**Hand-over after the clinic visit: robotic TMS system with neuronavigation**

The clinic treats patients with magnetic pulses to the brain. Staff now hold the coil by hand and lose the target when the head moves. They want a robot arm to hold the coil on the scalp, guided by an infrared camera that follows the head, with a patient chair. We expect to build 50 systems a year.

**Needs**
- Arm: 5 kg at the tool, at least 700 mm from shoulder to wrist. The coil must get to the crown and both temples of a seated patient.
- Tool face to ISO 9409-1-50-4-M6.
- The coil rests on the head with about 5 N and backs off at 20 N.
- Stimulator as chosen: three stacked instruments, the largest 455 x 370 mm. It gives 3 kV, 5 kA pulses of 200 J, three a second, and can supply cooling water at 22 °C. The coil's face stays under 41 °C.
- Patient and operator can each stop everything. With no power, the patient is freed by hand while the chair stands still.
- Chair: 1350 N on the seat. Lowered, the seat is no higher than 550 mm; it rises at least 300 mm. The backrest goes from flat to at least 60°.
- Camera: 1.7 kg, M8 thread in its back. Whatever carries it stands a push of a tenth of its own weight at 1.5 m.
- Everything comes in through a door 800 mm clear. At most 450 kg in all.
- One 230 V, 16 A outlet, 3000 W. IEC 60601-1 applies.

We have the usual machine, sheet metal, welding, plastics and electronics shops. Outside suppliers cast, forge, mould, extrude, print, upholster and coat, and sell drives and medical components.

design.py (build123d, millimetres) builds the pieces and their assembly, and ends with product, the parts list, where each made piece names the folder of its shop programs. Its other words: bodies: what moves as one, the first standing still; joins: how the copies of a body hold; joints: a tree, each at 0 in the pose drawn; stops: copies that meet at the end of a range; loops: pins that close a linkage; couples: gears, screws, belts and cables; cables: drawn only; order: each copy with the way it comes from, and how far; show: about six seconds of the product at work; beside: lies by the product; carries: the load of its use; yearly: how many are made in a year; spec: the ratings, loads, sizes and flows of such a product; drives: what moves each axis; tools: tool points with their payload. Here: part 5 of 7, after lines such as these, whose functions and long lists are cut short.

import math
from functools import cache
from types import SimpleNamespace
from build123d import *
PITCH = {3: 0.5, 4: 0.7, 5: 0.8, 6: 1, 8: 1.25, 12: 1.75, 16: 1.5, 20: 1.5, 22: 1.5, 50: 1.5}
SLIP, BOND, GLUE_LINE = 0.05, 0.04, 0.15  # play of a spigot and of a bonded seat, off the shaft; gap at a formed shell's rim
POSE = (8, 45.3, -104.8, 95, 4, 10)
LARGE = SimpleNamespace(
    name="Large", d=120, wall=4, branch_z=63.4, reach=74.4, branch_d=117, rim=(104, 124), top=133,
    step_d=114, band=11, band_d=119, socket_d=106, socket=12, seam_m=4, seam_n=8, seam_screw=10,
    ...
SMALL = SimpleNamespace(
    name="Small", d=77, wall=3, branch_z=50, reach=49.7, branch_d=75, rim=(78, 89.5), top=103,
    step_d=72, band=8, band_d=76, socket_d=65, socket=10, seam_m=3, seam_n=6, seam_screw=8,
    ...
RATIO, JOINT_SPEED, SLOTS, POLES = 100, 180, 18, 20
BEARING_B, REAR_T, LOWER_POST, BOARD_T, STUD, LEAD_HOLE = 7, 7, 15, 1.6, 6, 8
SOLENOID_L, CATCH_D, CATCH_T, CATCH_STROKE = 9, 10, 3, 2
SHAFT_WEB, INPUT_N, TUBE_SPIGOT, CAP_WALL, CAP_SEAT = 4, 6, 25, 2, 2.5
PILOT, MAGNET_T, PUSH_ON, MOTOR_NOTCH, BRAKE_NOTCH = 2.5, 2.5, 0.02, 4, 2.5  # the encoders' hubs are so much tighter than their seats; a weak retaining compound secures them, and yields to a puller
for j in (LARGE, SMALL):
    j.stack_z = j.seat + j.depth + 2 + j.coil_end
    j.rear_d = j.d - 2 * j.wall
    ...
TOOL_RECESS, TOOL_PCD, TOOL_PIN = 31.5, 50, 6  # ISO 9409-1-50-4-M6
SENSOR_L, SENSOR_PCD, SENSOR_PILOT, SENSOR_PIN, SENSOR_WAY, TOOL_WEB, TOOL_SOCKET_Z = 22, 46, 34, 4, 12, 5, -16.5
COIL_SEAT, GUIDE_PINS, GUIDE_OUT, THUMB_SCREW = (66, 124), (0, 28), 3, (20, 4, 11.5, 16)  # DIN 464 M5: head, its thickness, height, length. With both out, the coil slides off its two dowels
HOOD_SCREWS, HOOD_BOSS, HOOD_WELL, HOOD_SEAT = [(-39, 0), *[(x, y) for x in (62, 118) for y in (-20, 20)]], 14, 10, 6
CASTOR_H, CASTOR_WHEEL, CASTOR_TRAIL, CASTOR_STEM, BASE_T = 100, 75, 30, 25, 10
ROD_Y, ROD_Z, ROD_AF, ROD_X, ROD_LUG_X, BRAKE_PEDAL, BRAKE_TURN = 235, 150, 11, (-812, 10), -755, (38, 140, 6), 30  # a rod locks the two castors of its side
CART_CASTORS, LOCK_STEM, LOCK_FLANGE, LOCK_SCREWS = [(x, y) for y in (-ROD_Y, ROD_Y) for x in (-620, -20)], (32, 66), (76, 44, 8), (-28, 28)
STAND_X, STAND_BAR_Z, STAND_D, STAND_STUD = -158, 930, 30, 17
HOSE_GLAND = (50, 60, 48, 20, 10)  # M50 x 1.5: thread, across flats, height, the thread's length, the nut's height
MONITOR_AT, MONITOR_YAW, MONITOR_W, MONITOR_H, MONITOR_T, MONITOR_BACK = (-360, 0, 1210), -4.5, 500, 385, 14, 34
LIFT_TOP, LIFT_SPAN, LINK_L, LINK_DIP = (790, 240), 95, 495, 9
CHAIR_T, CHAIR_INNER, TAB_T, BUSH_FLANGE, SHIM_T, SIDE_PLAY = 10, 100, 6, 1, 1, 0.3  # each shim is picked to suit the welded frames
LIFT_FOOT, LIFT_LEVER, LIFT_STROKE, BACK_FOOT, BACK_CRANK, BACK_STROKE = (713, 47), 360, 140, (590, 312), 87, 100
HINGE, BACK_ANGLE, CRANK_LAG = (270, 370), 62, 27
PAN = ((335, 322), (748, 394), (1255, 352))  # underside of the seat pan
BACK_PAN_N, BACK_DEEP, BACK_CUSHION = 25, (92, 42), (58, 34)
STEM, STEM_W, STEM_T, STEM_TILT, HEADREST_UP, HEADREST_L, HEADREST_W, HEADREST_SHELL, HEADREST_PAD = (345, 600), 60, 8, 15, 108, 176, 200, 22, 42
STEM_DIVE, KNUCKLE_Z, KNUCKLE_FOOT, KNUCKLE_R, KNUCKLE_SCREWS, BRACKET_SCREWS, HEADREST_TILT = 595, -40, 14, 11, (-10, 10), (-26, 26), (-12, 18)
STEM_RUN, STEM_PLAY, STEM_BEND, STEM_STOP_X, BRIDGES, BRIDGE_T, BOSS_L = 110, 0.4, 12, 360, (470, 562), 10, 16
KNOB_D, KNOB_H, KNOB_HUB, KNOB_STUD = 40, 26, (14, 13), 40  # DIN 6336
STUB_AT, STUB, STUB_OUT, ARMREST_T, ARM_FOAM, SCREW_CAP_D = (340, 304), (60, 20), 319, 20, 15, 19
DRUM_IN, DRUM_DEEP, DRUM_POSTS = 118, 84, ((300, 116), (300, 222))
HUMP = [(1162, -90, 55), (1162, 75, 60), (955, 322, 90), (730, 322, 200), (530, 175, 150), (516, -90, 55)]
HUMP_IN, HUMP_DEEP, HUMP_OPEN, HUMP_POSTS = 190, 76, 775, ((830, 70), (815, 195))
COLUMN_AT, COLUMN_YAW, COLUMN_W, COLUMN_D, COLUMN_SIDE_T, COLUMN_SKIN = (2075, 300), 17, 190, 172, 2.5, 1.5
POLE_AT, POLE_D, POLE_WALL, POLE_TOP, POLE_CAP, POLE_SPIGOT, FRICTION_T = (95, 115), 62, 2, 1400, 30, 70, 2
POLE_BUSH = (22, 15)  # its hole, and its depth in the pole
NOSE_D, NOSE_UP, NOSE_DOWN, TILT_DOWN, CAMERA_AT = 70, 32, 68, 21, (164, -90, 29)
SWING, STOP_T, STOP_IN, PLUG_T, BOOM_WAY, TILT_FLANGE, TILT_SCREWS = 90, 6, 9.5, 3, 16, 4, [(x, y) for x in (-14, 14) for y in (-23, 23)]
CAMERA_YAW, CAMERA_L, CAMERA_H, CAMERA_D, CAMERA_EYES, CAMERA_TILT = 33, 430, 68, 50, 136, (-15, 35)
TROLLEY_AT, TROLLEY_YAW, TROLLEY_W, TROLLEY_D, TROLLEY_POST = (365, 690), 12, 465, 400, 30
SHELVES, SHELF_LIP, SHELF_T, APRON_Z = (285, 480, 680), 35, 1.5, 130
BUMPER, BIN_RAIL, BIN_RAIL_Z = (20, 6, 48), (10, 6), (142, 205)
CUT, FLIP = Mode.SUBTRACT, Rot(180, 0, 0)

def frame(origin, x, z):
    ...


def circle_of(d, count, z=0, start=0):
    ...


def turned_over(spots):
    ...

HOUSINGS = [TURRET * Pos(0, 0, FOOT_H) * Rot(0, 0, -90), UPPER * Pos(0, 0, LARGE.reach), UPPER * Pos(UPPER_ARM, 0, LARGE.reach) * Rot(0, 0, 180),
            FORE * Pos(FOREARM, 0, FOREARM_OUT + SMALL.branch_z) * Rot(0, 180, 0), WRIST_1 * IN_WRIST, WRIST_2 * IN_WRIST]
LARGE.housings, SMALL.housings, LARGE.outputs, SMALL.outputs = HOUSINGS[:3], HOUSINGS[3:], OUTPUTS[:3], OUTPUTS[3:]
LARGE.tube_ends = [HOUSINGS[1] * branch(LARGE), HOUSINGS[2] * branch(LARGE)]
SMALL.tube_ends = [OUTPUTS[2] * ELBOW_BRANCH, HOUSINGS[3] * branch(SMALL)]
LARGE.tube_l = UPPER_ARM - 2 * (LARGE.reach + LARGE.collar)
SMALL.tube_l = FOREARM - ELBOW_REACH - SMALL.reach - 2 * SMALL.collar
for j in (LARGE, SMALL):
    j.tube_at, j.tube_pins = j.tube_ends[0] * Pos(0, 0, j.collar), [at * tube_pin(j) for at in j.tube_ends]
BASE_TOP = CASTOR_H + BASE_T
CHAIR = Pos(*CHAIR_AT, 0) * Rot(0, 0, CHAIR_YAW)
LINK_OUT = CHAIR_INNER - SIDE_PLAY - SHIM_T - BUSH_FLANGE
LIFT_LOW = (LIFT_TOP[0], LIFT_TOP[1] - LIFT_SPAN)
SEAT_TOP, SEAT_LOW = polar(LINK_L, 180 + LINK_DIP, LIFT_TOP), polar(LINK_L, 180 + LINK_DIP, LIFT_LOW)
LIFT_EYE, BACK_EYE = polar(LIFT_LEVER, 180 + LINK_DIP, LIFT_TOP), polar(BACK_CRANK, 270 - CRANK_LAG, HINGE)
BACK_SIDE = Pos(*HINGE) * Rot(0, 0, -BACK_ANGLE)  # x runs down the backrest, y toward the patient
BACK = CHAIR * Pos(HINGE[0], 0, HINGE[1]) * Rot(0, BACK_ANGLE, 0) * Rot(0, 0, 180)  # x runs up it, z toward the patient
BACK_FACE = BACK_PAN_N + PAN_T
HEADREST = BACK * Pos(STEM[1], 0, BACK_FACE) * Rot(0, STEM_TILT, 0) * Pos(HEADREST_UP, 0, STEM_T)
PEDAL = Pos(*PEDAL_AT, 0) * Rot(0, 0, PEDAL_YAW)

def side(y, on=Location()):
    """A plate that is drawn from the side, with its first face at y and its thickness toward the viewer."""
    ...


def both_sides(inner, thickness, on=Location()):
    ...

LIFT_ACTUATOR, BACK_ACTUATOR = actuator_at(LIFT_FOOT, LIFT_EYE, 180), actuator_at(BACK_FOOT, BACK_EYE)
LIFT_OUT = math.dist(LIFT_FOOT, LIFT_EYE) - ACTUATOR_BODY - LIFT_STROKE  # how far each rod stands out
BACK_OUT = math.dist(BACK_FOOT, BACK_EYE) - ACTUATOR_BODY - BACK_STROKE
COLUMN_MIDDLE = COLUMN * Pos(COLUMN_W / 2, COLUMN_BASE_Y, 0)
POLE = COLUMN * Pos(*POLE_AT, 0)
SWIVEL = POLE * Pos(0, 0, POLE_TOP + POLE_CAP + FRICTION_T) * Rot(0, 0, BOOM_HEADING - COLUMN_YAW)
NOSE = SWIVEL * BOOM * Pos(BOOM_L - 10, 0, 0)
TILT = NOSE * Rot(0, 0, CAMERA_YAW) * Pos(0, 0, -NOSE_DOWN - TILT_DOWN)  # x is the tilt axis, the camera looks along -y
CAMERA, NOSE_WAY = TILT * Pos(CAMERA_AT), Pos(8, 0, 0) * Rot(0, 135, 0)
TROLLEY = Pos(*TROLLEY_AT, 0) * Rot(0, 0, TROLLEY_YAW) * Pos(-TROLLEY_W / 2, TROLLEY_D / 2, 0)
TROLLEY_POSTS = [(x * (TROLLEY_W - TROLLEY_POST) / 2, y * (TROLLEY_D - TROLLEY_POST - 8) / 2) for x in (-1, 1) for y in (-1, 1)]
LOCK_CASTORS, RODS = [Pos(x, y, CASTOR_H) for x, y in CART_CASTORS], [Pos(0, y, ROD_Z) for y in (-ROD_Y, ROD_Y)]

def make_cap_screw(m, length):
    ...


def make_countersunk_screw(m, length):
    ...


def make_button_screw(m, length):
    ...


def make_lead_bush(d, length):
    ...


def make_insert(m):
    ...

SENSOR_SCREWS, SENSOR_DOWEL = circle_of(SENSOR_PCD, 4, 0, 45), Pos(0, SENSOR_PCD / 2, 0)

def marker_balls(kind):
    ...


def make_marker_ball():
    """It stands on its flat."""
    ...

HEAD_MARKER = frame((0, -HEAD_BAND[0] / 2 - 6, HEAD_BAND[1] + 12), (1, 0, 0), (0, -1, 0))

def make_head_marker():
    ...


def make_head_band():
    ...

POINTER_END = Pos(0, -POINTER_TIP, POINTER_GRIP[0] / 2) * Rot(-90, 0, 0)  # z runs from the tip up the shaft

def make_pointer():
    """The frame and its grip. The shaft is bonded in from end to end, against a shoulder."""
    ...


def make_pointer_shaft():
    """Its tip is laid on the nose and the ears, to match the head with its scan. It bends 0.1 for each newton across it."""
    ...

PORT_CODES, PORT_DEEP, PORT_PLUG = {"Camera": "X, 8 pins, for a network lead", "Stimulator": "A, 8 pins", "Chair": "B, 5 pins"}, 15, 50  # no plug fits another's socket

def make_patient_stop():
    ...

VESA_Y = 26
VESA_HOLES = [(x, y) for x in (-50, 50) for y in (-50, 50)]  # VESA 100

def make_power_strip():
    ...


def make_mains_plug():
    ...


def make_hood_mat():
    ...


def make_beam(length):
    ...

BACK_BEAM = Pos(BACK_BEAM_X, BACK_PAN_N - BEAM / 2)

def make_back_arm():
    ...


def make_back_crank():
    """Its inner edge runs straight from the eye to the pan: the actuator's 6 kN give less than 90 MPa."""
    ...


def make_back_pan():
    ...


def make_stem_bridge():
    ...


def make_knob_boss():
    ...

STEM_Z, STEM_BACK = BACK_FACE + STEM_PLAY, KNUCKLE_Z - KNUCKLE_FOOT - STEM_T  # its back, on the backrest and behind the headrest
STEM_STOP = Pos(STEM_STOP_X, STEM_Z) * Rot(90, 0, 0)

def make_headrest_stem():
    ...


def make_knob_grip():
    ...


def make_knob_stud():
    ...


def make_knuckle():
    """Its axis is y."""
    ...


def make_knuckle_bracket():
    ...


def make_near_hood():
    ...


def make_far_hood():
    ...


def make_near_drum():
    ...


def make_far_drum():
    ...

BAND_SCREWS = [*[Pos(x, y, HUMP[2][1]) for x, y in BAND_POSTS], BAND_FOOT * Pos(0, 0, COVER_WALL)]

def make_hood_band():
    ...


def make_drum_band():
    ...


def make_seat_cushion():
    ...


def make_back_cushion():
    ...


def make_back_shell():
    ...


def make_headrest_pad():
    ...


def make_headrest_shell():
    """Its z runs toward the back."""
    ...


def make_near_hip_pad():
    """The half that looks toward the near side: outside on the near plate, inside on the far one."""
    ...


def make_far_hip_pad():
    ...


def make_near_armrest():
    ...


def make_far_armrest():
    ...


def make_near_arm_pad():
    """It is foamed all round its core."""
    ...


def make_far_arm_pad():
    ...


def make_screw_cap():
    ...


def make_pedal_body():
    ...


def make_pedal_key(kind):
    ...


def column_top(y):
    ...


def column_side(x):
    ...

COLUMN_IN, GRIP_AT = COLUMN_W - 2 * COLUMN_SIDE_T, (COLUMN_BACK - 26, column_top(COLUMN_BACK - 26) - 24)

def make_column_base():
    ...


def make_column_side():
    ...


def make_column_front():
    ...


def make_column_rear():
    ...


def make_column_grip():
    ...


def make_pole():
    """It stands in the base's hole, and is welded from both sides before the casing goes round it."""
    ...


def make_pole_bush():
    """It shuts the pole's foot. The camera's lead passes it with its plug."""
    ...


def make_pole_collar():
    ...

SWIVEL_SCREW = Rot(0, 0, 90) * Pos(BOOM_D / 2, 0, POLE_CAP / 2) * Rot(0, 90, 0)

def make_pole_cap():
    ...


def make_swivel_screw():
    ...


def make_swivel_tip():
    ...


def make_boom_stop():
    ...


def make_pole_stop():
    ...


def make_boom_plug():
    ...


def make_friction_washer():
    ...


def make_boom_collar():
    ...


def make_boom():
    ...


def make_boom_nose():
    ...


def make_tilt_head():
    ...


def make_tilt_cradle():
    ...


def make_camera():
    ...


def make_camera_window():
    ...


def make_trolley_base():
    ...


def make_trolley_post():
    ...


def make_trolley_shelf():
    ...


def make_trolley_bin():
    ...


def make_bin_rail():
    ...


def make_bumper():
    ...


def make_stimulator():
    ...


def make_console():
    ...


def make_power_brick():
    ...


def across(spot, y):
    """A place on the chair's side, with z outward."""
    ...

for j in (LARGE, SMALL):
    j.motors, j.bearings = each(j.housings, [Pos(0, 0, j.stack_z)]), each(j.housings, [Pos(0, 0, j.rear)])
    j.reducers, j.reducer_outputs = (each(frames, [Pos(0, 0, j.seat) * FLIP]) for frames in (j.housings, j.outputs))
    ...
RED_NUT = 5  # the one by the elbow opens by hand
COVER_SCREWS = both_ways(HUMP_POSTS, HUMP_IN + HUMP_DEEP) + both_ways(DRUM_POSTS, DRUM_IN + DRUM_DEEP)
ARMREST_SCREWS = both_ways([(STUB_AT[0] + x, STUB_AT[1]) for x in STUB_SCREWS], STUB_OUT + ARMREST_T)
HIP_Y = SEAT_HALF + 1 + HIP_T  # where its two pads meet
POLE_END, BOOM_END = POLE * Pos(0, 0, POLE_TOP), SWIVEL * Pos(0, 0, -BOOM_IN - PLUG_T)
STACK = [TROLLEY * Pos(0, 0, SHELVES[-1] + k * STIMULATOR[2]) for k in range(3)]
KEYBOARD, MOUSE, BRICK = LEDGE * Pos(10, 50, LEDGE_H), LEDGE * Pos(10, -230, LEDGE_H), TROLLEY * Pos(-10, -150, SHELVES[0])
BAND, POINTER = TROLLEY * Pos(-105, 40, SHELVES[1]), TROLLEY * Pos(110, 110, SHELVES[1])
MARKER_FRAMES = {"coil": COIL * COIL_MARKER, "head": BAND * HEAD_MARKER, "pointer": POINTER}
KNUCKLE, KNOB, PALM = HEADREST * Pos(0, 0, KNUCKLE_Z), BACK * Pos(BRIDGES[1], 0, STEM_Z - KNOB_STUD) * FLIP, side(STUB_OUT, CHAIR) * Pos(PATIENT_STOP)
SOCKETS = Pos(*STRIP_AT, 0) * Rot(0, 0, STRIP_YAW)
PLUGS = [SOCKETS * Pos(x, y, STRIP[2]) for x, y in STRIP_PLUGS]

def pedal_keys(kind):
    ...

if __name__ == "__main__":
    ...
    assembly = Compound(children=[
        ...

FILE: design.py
        *[at * BACK_SIDE * make_back_arm() for at in both_sides(LINK_OUT - CHAIR_T, CHAIR_T, CHAIR)],  # Back arm
        side(CHAIR_T / 2, CHAIR) * BACK_SIDE * make_back_crank(),  # Back crank-1
        side(LINK_OUT - CHAIR_T, CHAIR) * BACK_SIDE * BACK_BEAM * make_beam(2 * (LINK_OUT - CHAIR_T)),  # Back beam-1
        BACK * Pos(0, 0, BACK_PAN_N) * make_back_pan(),  # Back pan-1
        BACK * Rot(90, 0, 0) * make_headrest_stem(),  # Headrest stem-1
        BACK * Rot(90, 0, 0) * STEM_STOP * make_cap_screw(6, 8),  # Stem stop-1
        *[BACK * frame((x - BRIDGE_T / 2, 0, BACK_FACE), (0, 1, 0), (1, 0, 0)) * make_stem_bridge() for x in BRIDGES],  # Stem bridge
        BACK * Pos(BRIDGES[1], 0, BACK_PAN_N - BOSS_L) * make_knob_boss(),  # Knob boss-1
        KNOB * make_knob_grip(),  # Headrest knob-1
        KNOB * make_knob_stud(),  # Knob stud-1
        KNUCKLE * make_knuckle(),  # Headrest knuckle-1
        KNUCKLE * make_knuckle_bracket(),  # Knuckle bracket-1
        *[HEADREST * Pos(x, 0, STEM_BACK) * FLIP * make_button_screw(6, 16) for x in KNUCKLE_SCREWS],  # Knuckle screw
        BACK * Pos(0, 0, BACK_PAN_N - GLUE_LINE) * FLIP * make_back_shell(),  # Back shell-1
        BACK * Pos(0, 0, BACK_FACE) * make_back_cushion(),  # Back cushion-1
        HEADREST * FLIP * make_headrest_shell(),  # Headrest shell-1
        *[HEADREST * Pos(x, 0, -HEADREST_SHELL) * FLIP * make_insert(6) for x in BRACKET_SCREWS],  # Headrest insert
        *[HEADREST * Pos(x, 0, -HEADREST_SHELL - 4) * FLIP * make_button_screw(6, 12) for x in BRACKET_SCREWS],  # Headrest screw
        HEADREST * make_headrest_pad(),  # Headrest pad-1
        CHAIR * Pos(0, 0, PAN[0][1]) * make_seat_cushion(),  # Seat cushion-1
        *[side(y, CHAIR) * make_near_hip_pad() for y in (-HIP_Y, HIP_Y)],  # Near hip pad
        *[side(y, CHAIR) * make_far_hip_pad() for y in (-HIP_Y, HIP_Y)],  # Far hip pad
        side(-STUB_OUT, CHAIR) * make_near_armrest(),  # Near armrest-1
        side(STUB_OUT, CHAIR) * make_far_armrest(),  # Far armrest-1
        *[at * make_countersunk_screw(8, 35) for at in ARMREST_SCREWS],  # Armrest screw
        PALM * make_patient_stop(),  # Patient stop-1
        side(-STUB_OUT, CHAIR) * make_near_arm_pad(),  # Near arm pad-1
        side(STUB_OUT, CHAIR) * make_far_arm_pad(),  # Far arm pad-1
        *[at * make_screw_cap() for at in ARMREST_SCREWS],  # Screw cap
        side(-HUMP_IN, CHAIR) * make_near_hood(),  # Near hood-1
        side(HUMP_IN, CHAIR) * make_far_hood(),  # Far hood-1
        side(0, CHAIR) * make_hood_band(),  # Hood band-1
        *[CHAIR * at * make_button_screw(5, 12) for at in BAND_SCREWS],  # Band screw
        CHAIR * Pos(0, 0, HUMP[2][1]) * make_hood_mat(),  # Hood mat-1
        side(-DRUM_IN, CHAIR) * make_near_drum(),  # Near drum-1
        side(DRUM_IN, CHAIR) * make_far_drum(),  # Far drum-1
        side(0, CHAIR) * make_drum_band(),  # Drum band-1
        *[at * make_button_screw(5, 12) for at in COVER_SCREWS],  # Cover screw
        PEDAL * make_pedal_body(),  # Foot control-1
        *[at * make_pedal_key("round") for at in pedal_keys("round")],  # Round key
        *[at * make_pedal_key("oval") for at in pedal_keys("oval")],  # Oval key
        *[at * make_pedal_key("small") for at in pedal_keys("small")],  # Small key
        *[at * make_pedal_key("pedal") for at in pedal_keys("pedal")],  # Tread

        COLUMN_MIDDLE * Pos(0, 0, CASTOR_H) * make_column_base(),  # Column base-1
        *[column_side(x) * make_column_side() for x in (0, COLUMN_W - COLUMN_SIDE_T)],  # Column side
        column_side(COLUMN_SIDE_T) * make_column_front(),  # Column front-1
        column_side(COLUMN_SIDE_T) * make_column_rear(),  # Column rear-1
        column_side(COLUMN_SIDE_T) * Pos(GRIP_AT) * make_column_grip(),  # Column grip-1
        POLE * Pos(0, 0, CASTOR_H) * make_pole(),  # Pole-1
        POLE * Pos(0, 0, CASTOR_H) * make_pole_bush(),  # Pole bush-1
        POLE * Pos(0, 0, column_top(POLE_AT[1]) - 3) * make_pole_collar(),  # Pole collar-1
        POLE_END * make_pole_cap(),  # Pole cap-1
        POLE_END * SWIVEL_SCREW * make_swivel_screw(),  # Swivel screw-1
        POLE_END * SWIVEL_SCREW * make_swivel_tip(),  # Swivel tip-1
        SWIVEL * Rot(0, 0, 180) * Pos(0, 0, -FRICTION_T - POLE_CAP - POLE_SPIGOT - STOP_T) * make_pole_stop(),  # Pole stop-1
        BOOM_END * make_boom_plug(),  # Boom plug-1
        BOOM_END * Pos(0, 0, -STOP_T) * make_boom_stop(),  # Boom stop-1
        BOOM_END * FLIP * make_lead_bush(BOOM_WAY, PLUG_T + 2),  # Boom bush-1
        SWIVEL * make_friction_washer(),  # Friction washer-1
        SWIVEL * make_boom_collar(),  # Boom collar-1
        SWIVEL * make_boom(),  # Boom-1
        NOSE * make_boom_nose(),  # Boom nose-1
        *[TILT * Pos(x, y, TILT_DOWN) * FLIP * make_insert(6) for x, y in TILT_SCREWS],  # Nose insert
        *[TILT * Pos(x, y, TILT_DOWN - TILT_FLANGE) * FLIP * make_button_screw(6, 12) for x, y in TILT_SCREWS],  # Tilt screw
        TILT * make_tilt_head(),  # Tilt head-1
        TILT * make_tilt_cradle(),  # Tilt cradle-1

        CAMERA * make_camera(),  # Camera-1
        *[CAMERA * Pos(k * CAMERA_EYES, 4 - CAMERA_D / 2, 0) * Rot(90, 0, 0) * make_camera_window() for k in (-1, 0, 1)],  # Camera window

        TROLLEY * Pos(0, 0, CASTOR_H) * make_trolley_base(),  # Trolley base-1
        *[TROLLEY * Pos(x, y, BASE_TOP) * make_trolley_post() for x, y in TROLLEY_POSTS],  # Trolley post
        TROLLEY * frame((0, 0, APRON_Z), (0, 1, 0), (1, 0, 0)) * make_trolley_bin(),  # Trolley bin-1
        *[TROLLEY * frame((0, 0, z), (0, 1, 0), (1, 0, 0)) * make_trolley_shelf() for z in SHELVES],  # Trolley shelf
        *[TROLLEY * Pos(0, 10 - TROLLEY_D / 2, z) * make_bin_rail() for z in BIN_RAIL_Z],  # Bin rail
        *[TROLLEY * Pos(x, y - TROLLEY_POST / 2, z) * make_bumper() for x, y in TROLLEY_POSTS[::2] for z in SHELVES[:2]],  # Bumper
        BAND * make_head_band(),  # Head band-1
        BAND * HEAD_MARKER * make_head_marker(),  # Head marker-1
        POINTER * make_pointer(),  # Pointer-1
        POINTER * POINTER_END * make_pointer_shaft(),  # Pointer shaft-1
        *[at * ball * make_marker_ball() for kind, at in MARKER_FRAMES.items() for ball in marker_balls(kind)],  # Marker ball
        STACK[0] * make_stimulator(),  # Charging unit-1
        STACK[1] * make_stimulator(),  # Stimulator-1
        STACK[2] * make_console(),  # Stimulator console-1
        BRICK * make_power_brick(),  # Power brick-1
        SOCKETS * make_power_strip(),  # Power strip-1
        *[at * make_mains_plug() for at in PLUGS],  # Mains plug
    ])

# ---------------------------------------------------------------- product: pieces
STEEL, ALUMINIUM, CAST = "mild steel S235", "aluminium 6061-T6", "aluminium A356"
WHITE, GREY, FRAME_GREY, CHAIR_GREY, BEIGE = "#e9e9e6", "#b9bcc0", "#74787c paint", "#c4c5c2", "#c9c3ac paint"
ARM_GREY, CAP_BLUE, SEAT_BLUE, DARK, BLACK = "#8f9498 paint", "#8cbfe4 paint", "#2f7fae", "#3b3f44", "#17181a"


def xyz(at, point=(0, 0, 0)):
    return [round(v, 3) for v in (at * Pos(point)).position]


def way(at, along=(0, 0, 1)):
    return [round(v, 6) for v in ((at * Pos(along)).position - at.position).normalized()]


def thread(m, at, length, male=False):
    """It runs down from that place."""
    return {"male": male, "d": m, "pitch": PITCH[m], "from": xyz(at), "to": xyz(at, (0, 0, -length))}


def fine(m, at, length, male=False):
    """A connector's thread, of pitch 1."""
    return {"male": male, "d": m, "pitch": 1, "from": xyz(at), "to": xyz(at, (0, 0, -length))}


def made(material, finish, *names):
    return {name: {"folder": name.lower().replace(" ", "_"), "material": material, "finish": finish} for name in names}


def standard(what, *names, **more):
    return {name: {"bought": what, **more} for name in names}


def bought(name, what, material, finish, grams, **more):
    return {name: {"bought": what, "material": material, "finish": finish, "grams": grams, **more}}


def joint_pieces(j, reducer, motor, bearing, spring, grams):
    n, g, (groove, thickness, wide, *_) = j.name, iter(grams), j.circlip
    solenoid = f"tubular pull solenoid {j.solenoid_d} x {SOLENOID_L}, 12 V 2 W, stroke {CATCH_STROKE}, with 0.4 N return spring and M3 stud"
    posts = {f"{n} board post": LOWER_POST, f"{n} cap post": j.upper_post}
    return {
        **bought(f"{n} reducer", reducer, "alloy steel", "grey steel", next(g)),
        **bought(f"{n} reducer output", reducer, "bearing steel", "bright steel", next(g), threads=[thread(j.m, at, 1.5 * j.m) for at in circle_of(j.output_pcd, j.output_n, j.seat)]),
        **bought(f"{n} wave generator", reducer, "alloy steel", "bright steel", next(g), threads=[thread(3, at, 4.5) for at in turned_over(circle_of(j.input_pcd, INPUT_N, j.seat - j.input_z))]),
        **bought(f"{n} stator", motor, "laminated silicon steel", "steel", next(g)),
        **bought(f"{n} windings", motor, "copper, potted", "copper", next(g)),
        **bought(f"{n} rotor", motor, "steel ring with neodymium magnets", "nickel", next(g)),
        **bought(f"{n} inner ring", bearing, "bearing steel", "bright steel", next(g)),
        **bought(f"{n} outer ring", bearing, "bearing steel", "bright steel", next(g)),
        **bought(f"{n} ball cage", bearing, "steel balls in a brass cage", "brass", next(g)),
        **bought(f"{n} solenoid", solenoid, "steel and copper", "zinc steel", next(g)),
        **bought(f"{n} plunger", solenoid, "steel", "bright steel", 1, threads=[thread(3, Pos(0, 0, SOLENOID_L + 0.5 + CATCH_T), CATCH_T, True)]),
        **bought(f"{n} wave spring", spring, "spring steel", "bright steel", next(g), flexible=True),
        **bought(f"{n} circlip", f"shaft circlip DIN 471 {j.bearing[0]} x {thickness}, groove {groove} x {wide}", "spring steel", "blackened spring steel", next(g), flexible=True),
        **{name: {"bought": f"flanged nylon cable bush for a hole of {d}", "material": "nylon", "finish": "black plastic", "grams": round(0.02 * d, 1)} for name, d in ((f"{n} phase bush", LEAD_HOLE), (f"{n} mouth bush", j.tube[1]))},
        **bought(f"{n} code disc", f"reflective encoder disc {j.code_d}, {j.lines} lines, 75 an inch at radius {j.code_r:.1f}, on a push-on hub for {j.bearing[0]}, bore held to 0.01", "aluminium", "chrome", next(g)),
        **bought(f"{n} magnet ring", f"encoder magnet ring {j.magnet_d} x {j.magnet_bore} x {MAGNET_T}, two poles across its diameter, N42, with a push-on sleeve, bore held to 0.01", "neodymium on brass", "nickel", next(g)),
        **{name: {"bought": f"male-female hexagon standoff M3 x {length} + 6, 5.5 across flats, brass", "material": "brass", "finish": "nickel", "grams": round(0.19 * length, 1),
                  "threads": [thread(3, Location(), STUD, True), thread(3, Pos(0, 0, length), min(STUD, length - 2))]} for name, length in posts.items()},
        **standard("ISO4762 M3x8", f"{n} input screw"), **standard(f"ISO4762 M{j.m}x{j.flange_screw}", f"{n} reducer screw"),
        **standard(f"ISO4762 M{j.m}x{j.output_screw}", f"{n} output screw"), **standard(f"ISO4762 M{j.rear_m}x{j.rear_screw}", f"{n} rear screw"),
        **standard("ISO4762 M3x6", f"{n} cap screw"), **standard(f"ISO10642 M{j.seam_m}x{j.seam_screw}", f"{n} seam screw"),
        **made(CAST, ARM_GREY, f"{n} housing"),
        **made(ALUMINIUM, "aluminium", f"{n} output flange", f"{n} rear flange", f"{n} cable tube", f"{n} tube end"),
        **made("aluminium 7075-T6", "aluminium", f"{n} rotor shaft"),
        **made("stainless spring steel 301", "stainless steel", f"{n} star wheel"), **made("stainless steel 303", "stainless steel", f"{n} spring seat"), **made("foam", "#6d7175 rubber", f"{n} cap gasket"),
        **made("acetal (POM)", "white plastic", f"{n} tube bush"), **made("PTFE", "white plastic", f"{n} wear ring"), **made("rubber NBR", "black rubber", f"{n} flat ring"),
        **made("FR4", "green", f"{n} drive board"), **made("PA12", CAP_BLUE, f"{n} cap")}


CASTOR = "swivel castor, stem or bolt hole 75 x 25, M12 x 25, brake, 60 kg"
LOCK_CASTOR = "central locking castor 75 x 25, stem 32 with flange, cam for an 11 hexagon rod, locks wheel and swivel, 80 kg"
LIFTER, RECLINER = (f"electric linear actuator for medical chairs 24 V, 6000 N, holds 15 kN, with steel safety nut, 5 mm/s, stroke {stroke}" for stroke in (LIFT_STROKE, BACK_STROKE))
STAR_KNOB, TILT_JOINT = "star knob 40, M8x40 stud, DIN 6336", "friction tilt joint for a headrest, 8 N m, with foot and bracket for M6"
HOSE_PLUG = "coil lead connector with two self-sealing water ways, 3 kV 5 kA pulsed, for 32 hose"
TILTER, SET_SCREW = "friction tilt head for cameras to 3 kg, 6 N m, with flange and M8 stud", "set screw with brass tip M8 x 10, socket 4"
pieces = {
    **joint_pieces(LARGE, "strain wave reducer, hollow unit 25, 100 to 1, 67 N m, bore 29", "frameless torque motor 85 x 13, bore 51, 1.4 N m",
                   "thin section bearing 50 x 65 x 7, radial, 6.1 kN", "wave spring washer for bearing 6206, 61.6 x 52.3 x 0.7, 120 N at 2.8 high", (1428, 420, 200, 164, 168, 120, 20.7, 23.6, 6.9, 8, 4.6, 9.8, 9, 13)),
    **joint_pieces(SMALL, "strain wave reducer, hollow unit 14, 100 to 1, 7.8 N m, bore 14", "frameless torque motor 60 x 10, bore 33, 0.5 N m",
                   "thin section bearing 30 x 42 x 7, radial, 2.9 kN", "wave spring washer for bearing 6004, 41.6 x 35 x 0.5, 50 N at 2.5 high", (483, 142, 74, 68, 70, 54, 10.2, 12, 2.8, 5, 1.6, 3.2, 5, 5)),
    **made("steel C45", "blackened steel", "Catch head"), **standard("ISO2338 3x6", "Tube pin"),
    **bought("Arm socket", "keyed hybrid panel socket M23, M20 x 1.5 mounting thread, 63 V 30 A and a data pair", "brass", "nickel", 48, threads=[thread(20, Location(), 8, True), fine(23, Pos(0, 0, 20), 10, True)]),
    **bought("Arm plug", "keyed hybrid angled plug M23, 63 V 30 A and a data pair, moulded on its lead of 2 x 4 mm2", "brass and polyurethane", "black plastic", 85, threads=[fine(23, Pos(0, 0, 20), 10)]),
    **made(CAST, ARM_GREY, "Long housing", "Elbow adapter"),
    **made(ALUMINIUM, "aluminium", "Arm foot", "Upper arm tube", "Forearm tube", "Tool flange", "Coil adapter"),
    **made("PA12", BLACK + " paint", "Upper arm clamp", "Forearm clamp"), **made("PA12", "#1b2a5e paint", "Coil hood", "Coil case"),
    **made("copper, litz wire 1900 x 0.1", "copper", "Coil winding"), **made("PC", "clear", "Coil barrier"), **made("PA12", WHITE + " paint", "Coil marker", "Head marker", "Pointer"),
    **made("stainless steel 303", "stainless steel", "Pointer shaft"), **bought("Coil resin", "epoxy casting resin, mineral filled, 1.2 W/mK, 20 kV/mm", "epoxy", "black plastic", 270),
    **bought("Cooling tube", "seamless polyamide 12 tube 4 x 0.5, for water to 15 bar and 90 C", "PA12", "white plastic", 17, flexible=True),
    **bought("Hood screw", "socket cap screw M5 x 16, glass-filled polyamide", "pa6, glass-filled", "black plastic", 0.8, threads=[thread(5, Location(), 16, True)]),
    **bought("Coil screw", "knurled thumb screw M5 x 16, with collar, head 20 x 11.5, DIN 464", "stainless steel 303", "stainless steel", 16.2, threads=[thread(5, Location(), THUMB_SCREW[3], True)]),
    **bought("Marker ball", "retro-reflective marker ball 11.5, with a sprung socket for a 4 post", "polyamide with reflective film", "#d9dadb plastic", 0.7),
    **bought("Head band", "adjustable head band 25 wide, with a plate for a marker frame", "polypropylene", "black plastic", 40),
    **bought("Hose tie", "cable tie 7.6 x 200, nylon, 540 N", "pa6", "white plastic", 2, flexible=True),
    **standard("ISO2338 8x16", "Foot dowel"), **standard("ISO2338 6x18", "Tool dowel"), **standard("ISO2338 6x12", "Coil dowel"), **standard("ISO2338 4x10", "Sensor dowel"), **standard("ISO4762 M8x25", "Foot screw"), **standard("ISO10642 M6x16", "Tool screw"),
    **standard("ISO4762 M4x12", "Sensor screw"), **standard("ISO7380 M4x12", "Marker screw"), **standard("INSERT M5x10", "Coil insert", "Case insert"),
    **standard("ISO4762 M4x25", "Clamp screw"), **standard("ISO4032 M4", "Clamp nut"), **bought("Clamp knob", "wing knob 38 with M4 bush", "pa6, glass-filled", "#b5392b plastic", 9, threads=[thread(4, Pos(0, 0, 12), 12)]),
    **bought("Tool socket", "M8 panel socket, 8 pins, 30 V 1.5 A", "brass", "nickel", 5, threads=[fine(8, Location(), 7, True)]),
    **bought("Hose coupling", HOSE_PLUG, "polyamide", "#d3dde6 plastic", 260),
    **bought("Coupling tail", HOSE_PLUG, "polyamide", "black plastic", 60),
    **bought("Hose cuff", "bend relief for a 32 coil hose, moulded on its end, bore 25", "rubber EPDM", "#4a1f26 rubber", 24),
    **bought("Heat sensor", "NTC film thermistor 10 kOhm, 36 x 4 x 0.5, in polyimide for 6 kV", "polyimide", "brown plastic", 0.3),
    **bought("Force sensor", "six-axis force and torque sensor 75 x 22, 200 N, 10 N m, 24 V 2 W, RS-485, face to ISO 9409-1-50-4-M6", "aluminium", "aluminium", 240,
             threads=[*[thread(4, at, 8) for at in SENSOR_SCREWS], *[thread(6, at, 8.5) for at in turned_over(circle_of(TOOL_PCD, 4, -SENSOR_L, 45))]]),
    **bought("Tool supply", "potted step-down module, 48 V to 24 V, fused, limited to 1 A, with leads", "epoxy", "black plastic", 6),

    **made(STEEL, FRAME_GREY, "Cart base", "Rear post", "Front post", "Top rail", "Cross bar", "Cheek", "Stand bar", "Arm plate", "Arm pad", "Shell post", "Panel post", "Brake lug", "Brake pedal"),
    **made("structural steel S355", FRAME_GREY, "Brake rod"), **standard("ISO2338 3x20", "Rod pin"), **standard("ISO4762 M6x16", "Castor screw"),
    **bought("Lock castor stem", LOCK_CASTOR, "steel", "zinc steel", 420, threads=[thread(6, Pos(x, 0), LOCK_FLANGE[2]) for x in LOCK_SCREWS]), **bought("Lock castor cam", LOCK_CASTOR, "sintered steel", "steel", 45),
    **bought("Lock castor fork", LOCK_CASTOR, "steel", "zinc steel", 120), **bought("Lock castor wheel", LOCK_CASTOR, "polypropylene with rubber tread", "grey plastic", 101),
    **made("ABS", WHITE + " plastic", "Near shell", "Far shell", "Side blister", "Liner", "Door", "Cleat", "Keyboard ledge", "Ledge wedge"), **made("ABS", GREY + " plastic", "Deck"),
    **made("PA12", GREY + " plastic", "Hose guide"), **made("aluminium 5052-H32", "aluminium", "Connector panel"), **standard("ISO7040 M12", "Castor nut"), **standard("ISO10511 M4", "Fan nut"), **standard("ISO4035 M12", "Stand nut"),
    **standard("ISO7089 M6", "Cleat washer", "Door washer"), **standard("ISO4032 M6", "Earth nut"), **standard("ISO4762 M6x25", "Cleat screw"), **standard("ISO7380 M6x12", "Unit screw", "Earth screw", "Door screw", "Controller screw"),
    **standard("ISO7380 M5x16", "Panel screw", "Shell screw", "Guide screw"), **standard("ISO7380 M4x12", "Monitor screw", "Cord screw"), **standard("ISO7380 M4x35", "Fan screw"),
    **bought("Castor head", CASTOR, "steel", "zinc steel", 69, threads=[thread(12, Pos(0, 0, CASTOR_STEM), CASTOR_STEM, True)]),
    **bought("Castor fork", CASTOR, "steel", "zinc steel", 156), **bought("Castor wheel", CASTOR, "polypropylene with rubber tread", "grey plastic", 101),
    **bought("Control box", "robot controller 230 V 630 W and 1300 W peak, 48 V 12 A out and 25 A peak, fused, with safety relays and inputs for on, off and reset", "steel", "grey paint", 13000),
    **bought("Host computer", "industrial computer 230 V 250 W", "steel", "black paint", 6000),
    **bought("Transformer", "medical isolating transformer 230 V 1600 VA, enclosed", "steel and copper", "grey paint", 15500),
    **bought("Backup supply", "uninterruptible supply 230 V 650 VA 400 W, with remote on and off and a USB signal port", "steel and lead", "black paint", 6000),
    **bought("Mains inlet", "mains inlet C14 with two-pole switch and two fuses, 250 V 10 A, snap-in for a 2 mm panel", "polyamide", "black plastic", 28),
    **bought("Earth lock washer", "serrated lock washer DIN 6798 A 6.4", "spring steel", "zinc steel", 0.4), **bought("Earth lug", "ring terminal M6 for 1.5 mm2, crimped on its wire", "copper", "tin", 1.2),
    **{name: entry for unit, code in PORT_CODES.items() for name, entry in {
        **bought(f"{unit} socket", f"panel socket M12 {code}, front mount, 50 V", "brass", "nickel", 21, threads=[thread(16, Location(), PORT_DEEP, True), fine(12, Pos(0, 0, 4), 9)]),
        **bought(f"{unit} plug", f"cable plug M12 {code}, with cable clamp, 50 V", "brass and polyamide", "black plastic", 23, threads=[fine(12, Pos(0, 0, 4), 9, True)])}.items()},
    **bought("Socket nut", "lock nut M16 x 1.5, 19 across flats", "brass", "nickel", 2.8, threads=[thread(16, Location(), 3)]),
    **bought("Hose gland", "split cable gland M50 x 1.5, long thread, clamps 27 to 35 mm", "pa6", "grey plastic", 125, threads=[thread(HOSE_GLAND[0], Location(), HOSE_GLAND[3], True)]),
    **bought("Gland nut", "lock nut M50 x 1.5, 60 across flats", "pa6", "grey plastic", 14, threads=[thread(HOSE_GLAND[0], Location(), HOSE_GLAND[4])]),
    **{name: entry for key, colour in (("Power key", "green"), ("Reset key", "blue")) for name, entry in
       bought(key, f"sealed push button switch M22, momentary, 1 NO, 24 V 1 A, {colour} ring light", "stainless steel", "stainless steel", 32, threads=[thread(22, Location(), 14, True)]).items()},
    **bought("Fan", "case fan 80 x 25, 12 V 2 W, 60 m3/h", "PBT", "black plastic", 80),
    **bought("Stop button", "emergency stop switch M22, 40 head, twist release, 2 NC, 24 V 3 A", "polyamide", "red plastic", 60, threads=[thread(22, Location(), 14, True)]),
    **standard("ring nut M22 x 1.5", "Stop nut", "Key nut", material="polyamide", finish="black plastic", grams=3, threads=[thread(22, Location(), 6)]),
    **bought("Keyboard", "wireless keyboard with its own cell", "ABS", "#d5d7da plastic", 600), **bought("Mouse", "wireless mouse with its own cell", "ABS", "#d5d7da plastic", 90),
    **bought("Monitor", "monitor 24 inch, USB-C 20 V 30 W, VESA 100", "ABS and glass", BLACK + " plastic", 4200,
             threads=[thread(4, Pos(x, y + VESA_Y, MONITOR_T / 2 + MONITOR_BACK), 9) for x, y in VESA_HOLES]),
    **bought("Monitor arm", "folding monitor arm for 8 kg, VESA 100, M12 stud", "aluminium", BLACK + " paint", 1800, threads=[thread(12, Pos(STAND_X, 0, STAND_BAR_Z), STAND_STUD, True)]),

    **made(STEEL, CHAIR_GREY + " paint", "Chair base", "Lift bracket", "Base lug", "Hood post", "Upper link", "Link web", "Link lug", "Lower link", "Link tie", "Seat rail", "Seat pan", "Seat lug",
           "Armrest stub", "Hip plate", "Drum post", "Band post", "Seat beam", "Back beam", "Back arm", "Back crank", "Back pan", "Headrest stem", "Stem bridge", "Knob boss"),
    **made("steel C45", "steel", "Axle", "Actuator pin"), **made(ALUMINIUM, "aluminium", "Near armrest", "Far armrest"),
    **made("ABS", CHAIR_GREY + " plastic", "Floor cover", "Near hood", "Far hood", "Hood band", "Near drum", "Far drum", "Drum band", "Link apron", "Back shell"),
    **made("PA12", CHAIR_GREY + " paint", "Headrest shell"), **made("PA12", "#b5b7b8 paint", "Foot control"),
    **made("foam", SEAT_BLUE + " plastic", "Seat cushion", "Back cushion", "Headrest pad", "Near hip pad", "Far hip pad"), **made("foam", DARK + " plastic", "Near arm pad", "Far arm pad"),
    **bought("Pivot bush", "flanged composite bush 16 x 18 x 12, flange 24", "steel with PTFE lining", "bronze", 7),
    **bought("Lift actuator", LIFTER, "aluminium and zinc", "aluminium", 891), **bought("Lift motor", LIFTER, "steel", "black paint", 525), **bought("Lift rod", LIFTER, "steel", "chrome", 564),
    **bought("Back actuator", RECLINER, "aluminium and zinc", "aluminium", 819), **bought("Back motor", RECLINER, "steel", "black paint", 525), **bought("Back rod", RECLINER, "steel", "chrome", 476),
    **bought("Chair controller", "actuator controller 230 V, fused, two channels of 24 V 6 A, hold to run, with stop inputs", "ABS and copper", "grey plastic", 2400),
    **bought("Round key", "sealed four-way foot key 92, 24 V", "ABS", "#3a3d40 plastic", 60), **bought("Oval key", "sealed foot key 66 x 34, 24 V", "ABS", "#3a3d40 plastic", 20),
    **bought("Small key", "sealed foot key 26, 24 V", "ABS", "#3a3d40 plastic", 6), **bought("Tread", "sealed foot switch pad 118 x 190, 24 V", "ABS", "#2c2e31 plastic", 180),
    **standard("DIN6799 12", "Axle clip"), **standard("DIN6799 8", "Pin clip"), **standard("ISO7380 M5x12", "Cover screw", "Apron screw", "Band screw", "Clip screw", finish="zinc steel"), **standard("NYLON M5", "Apron washer"),
    **bought("Cord clip", "nylon P-clip 7 mm, 10 wide, M4, black", "pa6", "black plastic", 0.7, flexible=True), **bought("Lead clip", "nylon P-clip 16 mm, 12 wide, M5, black", "pa6", "black plastic", 1.6),
    **bought("Safety mat", "safety switch mat 270 x 410 x 4, self-adhesive, 24 V, trips at 30 N", "PVC", CHAIR_GREY + " plastic", 450),
    **bought("Hood mat", "safety switch mat 102 x 370 x 4, self-adhesive, 24 V, trips at 30 N", "PVC", CHAIR_GREY + " plastic", 160),
    **bought("Patient stop", "sealed palm stop button 44 with M6 stud, latching, 2 NC, 24 V 1 A", "polyamide", "red plastic", 45, threads=[thread(6, Location(), 10, True)]),
    **bought("Pivot shim", "shim ring 16 x 22 x 1, steel, DIN 988", "steel", "bright steel", 1.4),
    **bought("Headrest knob", STAR_KNOB, "pa6, glass-filled", CHAIR_GREY + " plastic", 16.5), **bought("Knob stud", STAR_KNOB, "zinc steel", "zinc steel", 20.3, threads=[thread(8, Location(), KNOB_STUD, True)]),
    **bought("Headrest knuckle", TILT_JOINT, "steel", CHAIR_GREY + " paint", 110, threads=[thread(6, Pos(x, 0, -KNUCKLE_FOOT) * FLIP, 9) for x in KNUCKLE_SCREWS]),
    **bought("Knuckle bracket", TILT_JOINT, "steel", CHAIR_GREY + " paint", 170), **standard("ISO7380 M6x16", "Knuckle screw"), **standard("ISO4762 M6x8", "Stem stop"),
    **standard("ISO7380 M6x12", "Headrest screw"), **standard("INSERT M6x10", "Headrest insert"), **standard("ISO10642 M8x35", "Armrest screw"),
    **bought("Screw cap", "push-in cover cap for a 19 hole, 15 deep", "polyethylene", DARK + " plastic", 1.5),

    **made(STEEL, WHITE + " paint", "Column base", "Column side", "Column front", "Column rear", "Column grip", "Pole", "Pole cap", "Pole stop", "Boom collar", "Boom", "Boom plug", "Boom stop"),
    **made("PA12", WHITE + " paint", "Pole collar", "Boom nose"), **made("acetal (POM)", "white plastic", "Friction washer"), **standard("ISO7380 M6x12", "Tilt screw"), **standard("INSERT M6x10", "Nose insert"),
    **bought("Swivel screw", SET_SCREW, "steel, 45H", "black steel", 2.1, threads=[thread(8, Pos(0, 0, 10), 8.1, True)]), **bought("Swivel tip", SET_SCREW, "brass", "brass", 0.3),
    **bought("Pole bush", f"end plug for a tube {POLE_D} x {POLE_WALL}, with a cable hole of {POLE_BUSH[0]}", "nylon", "black plastic", 15),
    **bought("Boom bush", f"flanged nylon cable bush for a hole of {BOOM_WAY}", "nylon", "black plastic", 0.5),
    **bought("Tilt head", TILTER, "aluminium", WHITE + " paint", 140),
    **bought("Tilt cradle", TILTER, "aluminium", "#8d8e92 paint", 290, threads=[thread(8, Pos(CAMERA_AT) * Pos(0, CAMERA_D / 2, 0) * Rot(-90, 0, 0), 9, True)]),
    **bought("Camera", "infrared tracking camera, 60 Hz, 48 V 15 W over its network lead", "ABS and aluminium", WHITE + " plastic", 1700,
             threads=[thread(8, Pos(0, CAMERA_D / 2, 0) * Rot(-90, 0, 0), 11)]),
    **bought("Camera window", "infrared tracking camera, 60 Hz, 48 V 15 W over its network lead", "glass", "black plastic", 4),

    **made(STEEL, BEIGE, "Trolley base", "Trolley post", "Trolley bin", "Trolley shelf", "Bin rail"), **bought("Bumper", "self-adhesive bumper 20 x 48 x 6", "rubber", "#1d2573 rubber", 6),
    **bought("Charging unit", "capacitor charger for a magnetic stimulator, 230 V 2300 VA, fused", "steel and ABS", "#aebccb plastic", 20000),
    **bought("Stimulator", "magnetic stimulator, 3 kV 5 kA pulses to 100 Hz, with water pump, radiator for 300 W and heat cut-out", "steel and ABS", "#aebccb plastic", 22000),
    **bought("Stimulator console", "stimulator console 24 V", "ABS", BLACK + " plastic", 2200),
    **bought("Power brick", "desktop supply 230 V, 24 V 2.5 A", "ABS", BLACK + " plastic", 320),
    **bought("Power strip", "socket strip 250 V 16 A, with breaker", "polycarbonate", "white plastic", 520), **bought("Mains plug", "earthed plug 250 V 16 A, moulded on its cord", "PVC", "black plastic", 45)}


# ---------------------------------------------------------------- product: bodies and joints
def copies(name, count=1, batch=0):
    """That batch of a piece's copies."""
    return [f"{name}-{batch * count + k + 1}" for k in range(count)]


def ones(*names):
    return [f"{name}-1" for name in names]


AXES = ["base", "shoulder", "elbow", "wrist 1", "wrist 2", "wrist 3"]
LINKS = ["floor", "turret", "upper arm", "forearm", "first wrist", "second wrist", "tool"]
HOUSED_IN, TURNS = [LINKS[k] for k in (1, 2, 2, 3, 4, 5)], [LINKS[k] for k in (0, 1, 3, 4, 5, 6)]
HOUSING_NAMES = [*copies("Large housing", 3), "Small housing-1", "Long housing-1", "Small housing-2"]
SIZES = [LARGE] * 3 + [SMALL] * 3


def part(k, name, count=0):
    """Joint k's copy of a piece, or its copies if it has several."""
    names = copies(f"{SIZES[k].name} {name}", count or 1, k % 3)
    return names if count else names[0]


def seam(j, k):
    return [*copies(f"{j.name} seam screw", j.seam_n, k), f"{j.name} flat ring-{k + 1}"]


# Each axis turns 360 either way; the controller's work space keeps the arm off itself, the cart and the chair, and the base within the 120 either way that the hose's loop pays out
# 180 degrees a second is the motors' 3000 rpm at light load; at full torque the large ones give 145. Peak torque, at 12.5 A, is for seconds
# The reducers' 67 and 7.8 N m are their ratings at 2000 rpm; they bear a mean of 108 and 11, and 284 and 54 for a moment. The coil is held with 60 N m at the head, and 90 at full reach
# The brakes slip at 1.9 and 0.26 N m on the rotors, which is 190 and 26 N m at the joints. The arm's screws and the catch heads are set with thread locker
# A solenoid gets 48 V for 30 ms, which is 880 ampere-turns, and is then held at 6 V
bodies = {name: [] for name in LINKS}
joins, joints, couples, drives, stops = [], [], [], [], []
for k, (axis, j, at) in enumerate(zip(AXES, SIZES, HOUSINGS)):
    bodies[HOUSED_IN[k]] += [HOUSING_NAMES[k], *[part(k, name) for name in ("stator", "windings", "reducer", "outer ring", "ball cage", "rear flange", "phase bush", "solenoid", "drive board", "cap gasket", "cap")],
                             *part(k, "reducer screw", j.flange_n), *part(k, "rear screw", 3), *[name for kind in ("board post", "cap post", "cap screw") for name in part(k, kind, j.post_n)]]
    bodies[TURNS[k]] += [*[part(k, name) for name in ("reducer output", "output flange", "cable tube", "mouth bush", "magnet ring", "wear ring")], *part(k, "output screw", j.output_n), *seam(j, k % 3)]
    bodies[f"{axis} rotor"] = [*[part(k, name) for name in ("rotor shaft", "rotor", "wave generator", "inner ring", "spring seat", "circlip", "code disc", "tube bush")],
                               *part(k, "input screw", INPUT_N), *part(k, "wave spring", j.springs)]
    bodies[f"{axis} catch"], bodies[f"{axis} star wheel"] = [part(k, "plunger"), f"Catch head-{k + 1}"], [part(k, "star wheel")]
    joins += [*[[part(k, name), HOUSING_NAMES[k], "glue"] for name in ("stator", "cap gasket")], *[[part(k, a), part(k, b), how] for a, b, how in (
        ("rotor", "rotor shaft", "glue"), ("outer ring", "rear flange", "glue"), ("solenoid", "rear flange", "glue"), ("code disc", "rotor shaft", "press"),
        ("tube bush", "rotor shaft", "press"), ("cable tube", "output flange", "glue"), ("magnet ring", "cable tube", "press"), ("phase bush", "rear flange", "glue"), ("mouth bush", "output flange", "glue"))]]
    pivot = {"at": xyz(at), "axis": way(at, (0, 0, -1 if k in (3, 4) else 1))}
    joints += [{"name": axis, "type": "hinge", "on": LINKS[k], "moves": LINKS[k + 1], **pivot, "range": [-360 - POSE[k], 360 - POSE[k]]},
               {"name": f"{axis} motor", "type": "hinge", "on": HOUSED_IN[k], "moves": f"{axis} rotor", **pivot},
               {"name": f"{axis} brake slip", "type": "hinge", "on": f"{axis} rotor", "moves": f"{axis} star wheel", **pivot, "holds_by": [part(k, "wave spring", j.springs)[-1], part(k, "star wheel")]},
               {"name": f"{axis} brake", "type": "slide", "on": HOUSED_IN[k], "moves": f"{axis} catch", "at": xyz(j.solenoids[k % 3]), "axis": way(at), "range": [0, CATCH_STROKE]}]
    couples += [{"follows": f"{axis} motor", "drive": axis, "ratio": RATIO if HOUSED_IN[k] == LINKS[k + 1] else -RATIO, "between": [part(k, "wave generator"), part(k, "reducer output")], "unit": True}]
    drives += [{"joint": axis, "by": [part(k, "stator"), part(k, "rotor")], "rated": j.rated, "peak": j.peak, "speed": JOINT_SPEED, "brake": True},
               {"joint": f"{axis} brake", "by": [part(k, "solenoid"), part(k, "plunger")], "rated": 1, "peak": 1.2, "speed": 150}]

CLAMP_NUT_NAMES = [*copies("Clamp nut", 7)[:RED_NUT], "Clamp knob-1", *copies("Clamp nut", 7)[RED_NUT:]]
bodies["upper arm"] += ["Upper arm tube-1", *copies("Large tube end", 2), *copies("Tube pin", 2), *seam(LARGE, 3), *seam(LARGE, 4), *copies("Upper arm clamp", 4), *copies("Clamp screw", 6), *CLAMP_NUT_NAMES[:6]]
bodies["forearm"] += [*ones("Elbow adapter", "Forearm tube", "Coupling tail", "Hose coupling"), *copies("Small tube end", 2), *copies("Tube pin", 2, 1), *seam(SMALL, 3), *seam(SMALL, 4),
                      *copies("Forearm clamp", 2), *copies("Clamp screw", 2, 3), *CLAMP_NUT_NAMES[6:]]
bodies["tool"] += [*ones("Tool flange", "Tool socket", "Tool supply", "Force sensor", "Sensor dowel", "Coil adapter", "Tool dowel", "Coil dowel", "Coil marker", "Coil hood", "Hose cuff", "Coil case", "Coil barrier", "Coil resin", "Cooling tube"),
                   *[name for kind in ("Sensor screw", "Tool screw", "Marker ball") for name in copies(kind, 4)], *[name for kind in ("Hood screw", "Case insert") for name in copies(kind, len(HOOD_SCREWS))],
                   *[name for kind in ("Coil winding", "Heat sensor", "Marker screw", "Coil insert", "Coil screw", "Hose tie") for name in copies(kind, 2)]]
for n, (hand, at) in enumerate(zip(("near", "far"), RODS)):
    bodies[f"{hand} brake rod"] = [f"Brake rod-{n + 1}", f"Brake pedal-{n + 1}", *copies("Rod pin", 2, n), *copies("Lock castor cam", 2, n)]
    joints += [{"name": f"{hand} castor lock", "type": "hinge", "on": "floor", "moves": f"{hand} brake rod", "at": xyz(at), "axis": [1, 0, 0], "range": [0, BRAKE_TURN],
                "holds_by": [f"Lock castor stem-{2 * n + 1}", f"Lock castor cam-{2 * n + 1}"]}]
SEAT_FRAME = [*copies("Seat rail", 2), *ones("Seat lug", "Seat beam"), *copies("Armrest stub", 2), *copies("Hip plate", 2), *copies("Drum post", 4)]
bodies |= {
    "upper links": [*copies("Upper link", 2), *ones("Link web", "Link lug"), *copies("Pivot bush", 2), *copies("Pivot bush", 2, 2), "Actuator pin-2", "Pin clip-2",
                    *copies("Link apron", 2), *copies("Apron washer", 4), *copies("Apron screw", 4)],
    "lower links": [*copies("Lower link", 2), "Link tie-1", *copies("Pivot bush", 2, 1), *copies("Pivot bush", 2, 3)],
    "seat": ["Seat pan-1", *SEAT_FRAME, *copies("Axle", 5)[2:], *copies("Axle clip", 10)[4:], *copies("Pivot shim", 20)[8:], "Patient stop-1", "Actuator pin-3", "Pin clip-3", *copies("Armrest screw", 4), *copies("Cover screw", 4, 1),
             *copies("Near hip pad", 2), *copies("Far hip pad", 2), *copies("Screw cap", 4), *ones("Seat cushion", "Drum band", *[f"{hand} {kind}" for hand in ("Near", "Far") for kind in ("armrest", "arm pad", "drum")])],
    "backrest": [*ones("Back pan", "Back beam", "Back crank", "Knob boss", "Headrest knob", "Knob stud", "Back shell", "Back cushion"), *copies("Back arm", 2), *copies("Stem bridge", 2), "Link tie-2",
                 *copies("Pivot bush", 2, 4), "Actuator pin-4", "Pin clip-4"],
    "headrest stem": [*ones("Headrest stem", "Stem stop", "Headrest knuckle"), *copies("Knuckle screw", 2)],
    "headrest": [*ones("Headrest shell", "Headrest pad", "Knuckle bracket"), *copies("Headrest insert", 2), *copies("Headrest screw", 2)],
    "lift actuator": ones("Lift actuator", "Lift motor"), "lift rod": ["Lift rod-1"], "back actuator": ones("Back actuator", "Back motor"), "back rod": ["Back rod-1"],
    "boom": [*ones("Boom", "Boom collar", "Boom plug", "Boom stop", "Boom bush", "Boom nose", "Tilt head"), *copies("Nose insert", 4), *copies("Tilt screw", 4)],
    "camera": [*ones("Tilt cradle", "Camera"), *copies("Camera window", 3)]}


def chair_pivot(spot):
    return {"at": xyz(across(spot, 0)), "axis": way(CHAIR, (0, 1, 0))}


LIFT_RUN, BACK_RUN = ([round(end - out, 1) for end in (0, stroke)] for out, stroke in ((LIFT_OUT, LIFT_STROKE), (BACK_OUT, BACK_STROKE)))  # from one end switch to the other
joints += [
    {"name": "upper links", "type": "hinge", "on": "floor", "moves": "upper links", **chair_pivot(LIFT_TOP)},
    {"name": "lower links", "type": "hinge", "on": "floor", "moves": "lower links", **chair_pivot(LIFT_LOW)},
    {"name": "seat", "type": "hinge", "on": "upper links", "moves": "seat", **chair_pivot(SEAT_TOP)},
    {"name": "backrest", "type": "hinge", "on": "seat", "moves": "backrest", **chair_pivot(HINGE)},
    {"name": "lift actuator", "type": "hinge", "on": "floor", "moves": "lift actuator", **chair_pivot(LIFT_FOOT)},
    {"name": "back actuator", "type": "hinge", "on": "seat", "moves": "back actuator", **chair_pivot(BACK_FOOT)},
    {"name": "lift", "type": "slide", "on": "lift actuator", "moves": "lift rod", "at": xyz(LIFT_ACTUATOR), "axis": way(LIFT_ACTUATOR), "range": LIFT_RUN},
    {"name": "recline", "type": "slide", "on": "back actuator", "moves": "back rod", "at": xyz(BACK_ACTUATOR), "axis": way(BACK_ACTUATOR), "range": BACK_RUN},
    {"name": "headrest slide", "type": "slide", "on": "backrest", "moves": "headrest stem", "at": xyz(BACK, (BRIDGES[1], 0, STEM_Z + STEM_T / 2)), "axis": way(BACK, (1, 0, 0)), "range": [0, STEM_RUN],
     "holds_by": ["Knob stud-1", "Headrest stem-1"]},
    {"name": "headrest tilt", "type": "hinge", "on": "headrest stem", "moves": "headrest", "at": xyz(KNUCKLE), "axis": way(KNUCKLE, (0, 1, 0)), "range": list(HEADREST_TILT),
     "holds_by": ["Headrest knuckle-1", "Knuckle bracket-1"]},
    {"name": "boom swivel", "type": "hinge", "on": "floor", "moves": "boom", "at": xyz(SWIVEL), "axis": [0, 0, 1], "range": [-SWING, SWING], "holds_by": ["Swivel tip-1", "Boom-1"], "lifts_off": True},
    {"name": "camera tilt", "type": "hinge", "on": "boom", "moves": "camera", "at": xyz(TILT), "axis": way(TILT, (1, 0, 0)), "range": list(CAMERA_TILT), "holds_by": ["Tilt head-1", "Tilt cradle-1"]}]

stops += [{"joint": "boom swivel", "at": angle, "between": ["Boom stop-1", "Pole stop-1"]} for angle in (-SWING, SWING)]
stops += [{"joint": "headrest slide", "at": out, "between": ["Stem stop-1", "Back pan-1"]} for out in (0, STEM_RUN)]
loops = [{"between": ["lower links", "seat"], **chair_pivot(SEAT_LOW)}, {"between": ["lift rod", "upper links"], **chair_pivot(LIFT_EYE)}, {"between": ["back rod", "backrest"], **chair_pivot(BACK_EYE)}]
drives += [{"joint": name, "by": ones(f"{unit} actuator", f"{unit} rod"), "rated": 6000, "peak": 6000, "speed": 5, "brake": True} for name, unit in (("lift", "Lift"), ("recline", "Back"))]


def join(how, to, *names):
    return [[name, to, how] for name in names]


for n in (1, 2):
    hand = ("Near", "Far")[n - 1]
    joins += [
        *join("weld", "Cart base-1", f"Rear post-{n}", f"Front post-{n}"), *join("weld", f"Top rail-{n}", f"Rear post-{n}", f"Front post-{n}", f"Cheek-{n}"),
        *join("weld", f"Rear post-{n}", "Cross bar-1", "Cross bar-2"), *join("weld", f"Front post-{n}", "Cross bar-3", f"Cheek-{n}"), *join("weld", f"Cheek-{n}", "Stand bar-1", "Arm plate-1"),
        *join("weld", f"Front post-{n}", *copies("Panel post", 2, n - 1)), *join("glue", f"{hand} shell-1", f"Side blister-{n}"), *join("glue", "Deck-1", f"Top rail-{n}"),
        *join("glue", "Upper arm tube-1", f"Large tube end-{n}"), *join("glue", "Forearm tube-1", f"Small tube end-{n}"), *join("press", "Arm pad-1", f"Foot dowel-{n}"),
        *join("glue", "Upper arm tube-1", f"Tube pin-{n}"), *join("glue", "Forearm tube-1", f"Tube pin-{n + 2}"), *join("glue", "Coil resin-1", f"Coil winding-{n}", f"Heat sensor-{n}"),
        *join("weld", "Cart base-1", f"Brake lug-{n}"), *join("weld", f"Brake rod-{n}", f"Brake pedal-{n}"), *join("press", f"Brake rod-{n}", *copies("Rod pin", 2, n - 1)),
        *join("weld", "Back pan-1", f"Stem bridge-{n}"), *join("weld", "Trolley bin-1", f"Bin rail-{n}"), *join("glue", f"Trolley post-{2 * n - 1}", *copies("Bumper", 2, n - 1)),
        *join("weld", f"Lift bracket-{n}", "Chair base-1", *copies("Hood post", 2, n - 1)), *join("weld", f"Upper link-{n}", "Link web-1"), *join("weld", f"Lower link-{n}", "Link tie-1"),
        *join("press", f"Upper link-{n}", f"Pivot bush-{n}", f"Pivot bush-{n + 4}"), *join("press", f"Lower link-{n}", f"Pivot bush-{n + 2}", f"Pivot bush-{n + 6}"), *join("press", f"Back arm-{n}", f"Pivot bush-{n + 8}"),
        *join("weld", f"Seat rail-{n}", "Seat pan-1", "Seat beam-1", f"Armrest stub-{n}", *copies("Drum post", 2, n - 1)), *join("weld", f"Hip plate-{n}", f"Armrest stub-{n}"), *join("weld", f"Back arm-{n}", "Back pan-1", "Back beam-1", "Link tie-2"),
        *join("glue", f"Hip plate-{n}", f"Near hip pad-{n}", f"Far hip pad-{n}"), *join("overmould", f"{hand} armrest-1", f"{hand} arm pad-1"), *join("press", f"{hand} arm pad-1", *copies("Screw cap", 2, n - 1)),
        *join("weld", f"Column side-{n}", *ones("Column base", "Column front", "Column rear", "Column grip"))]
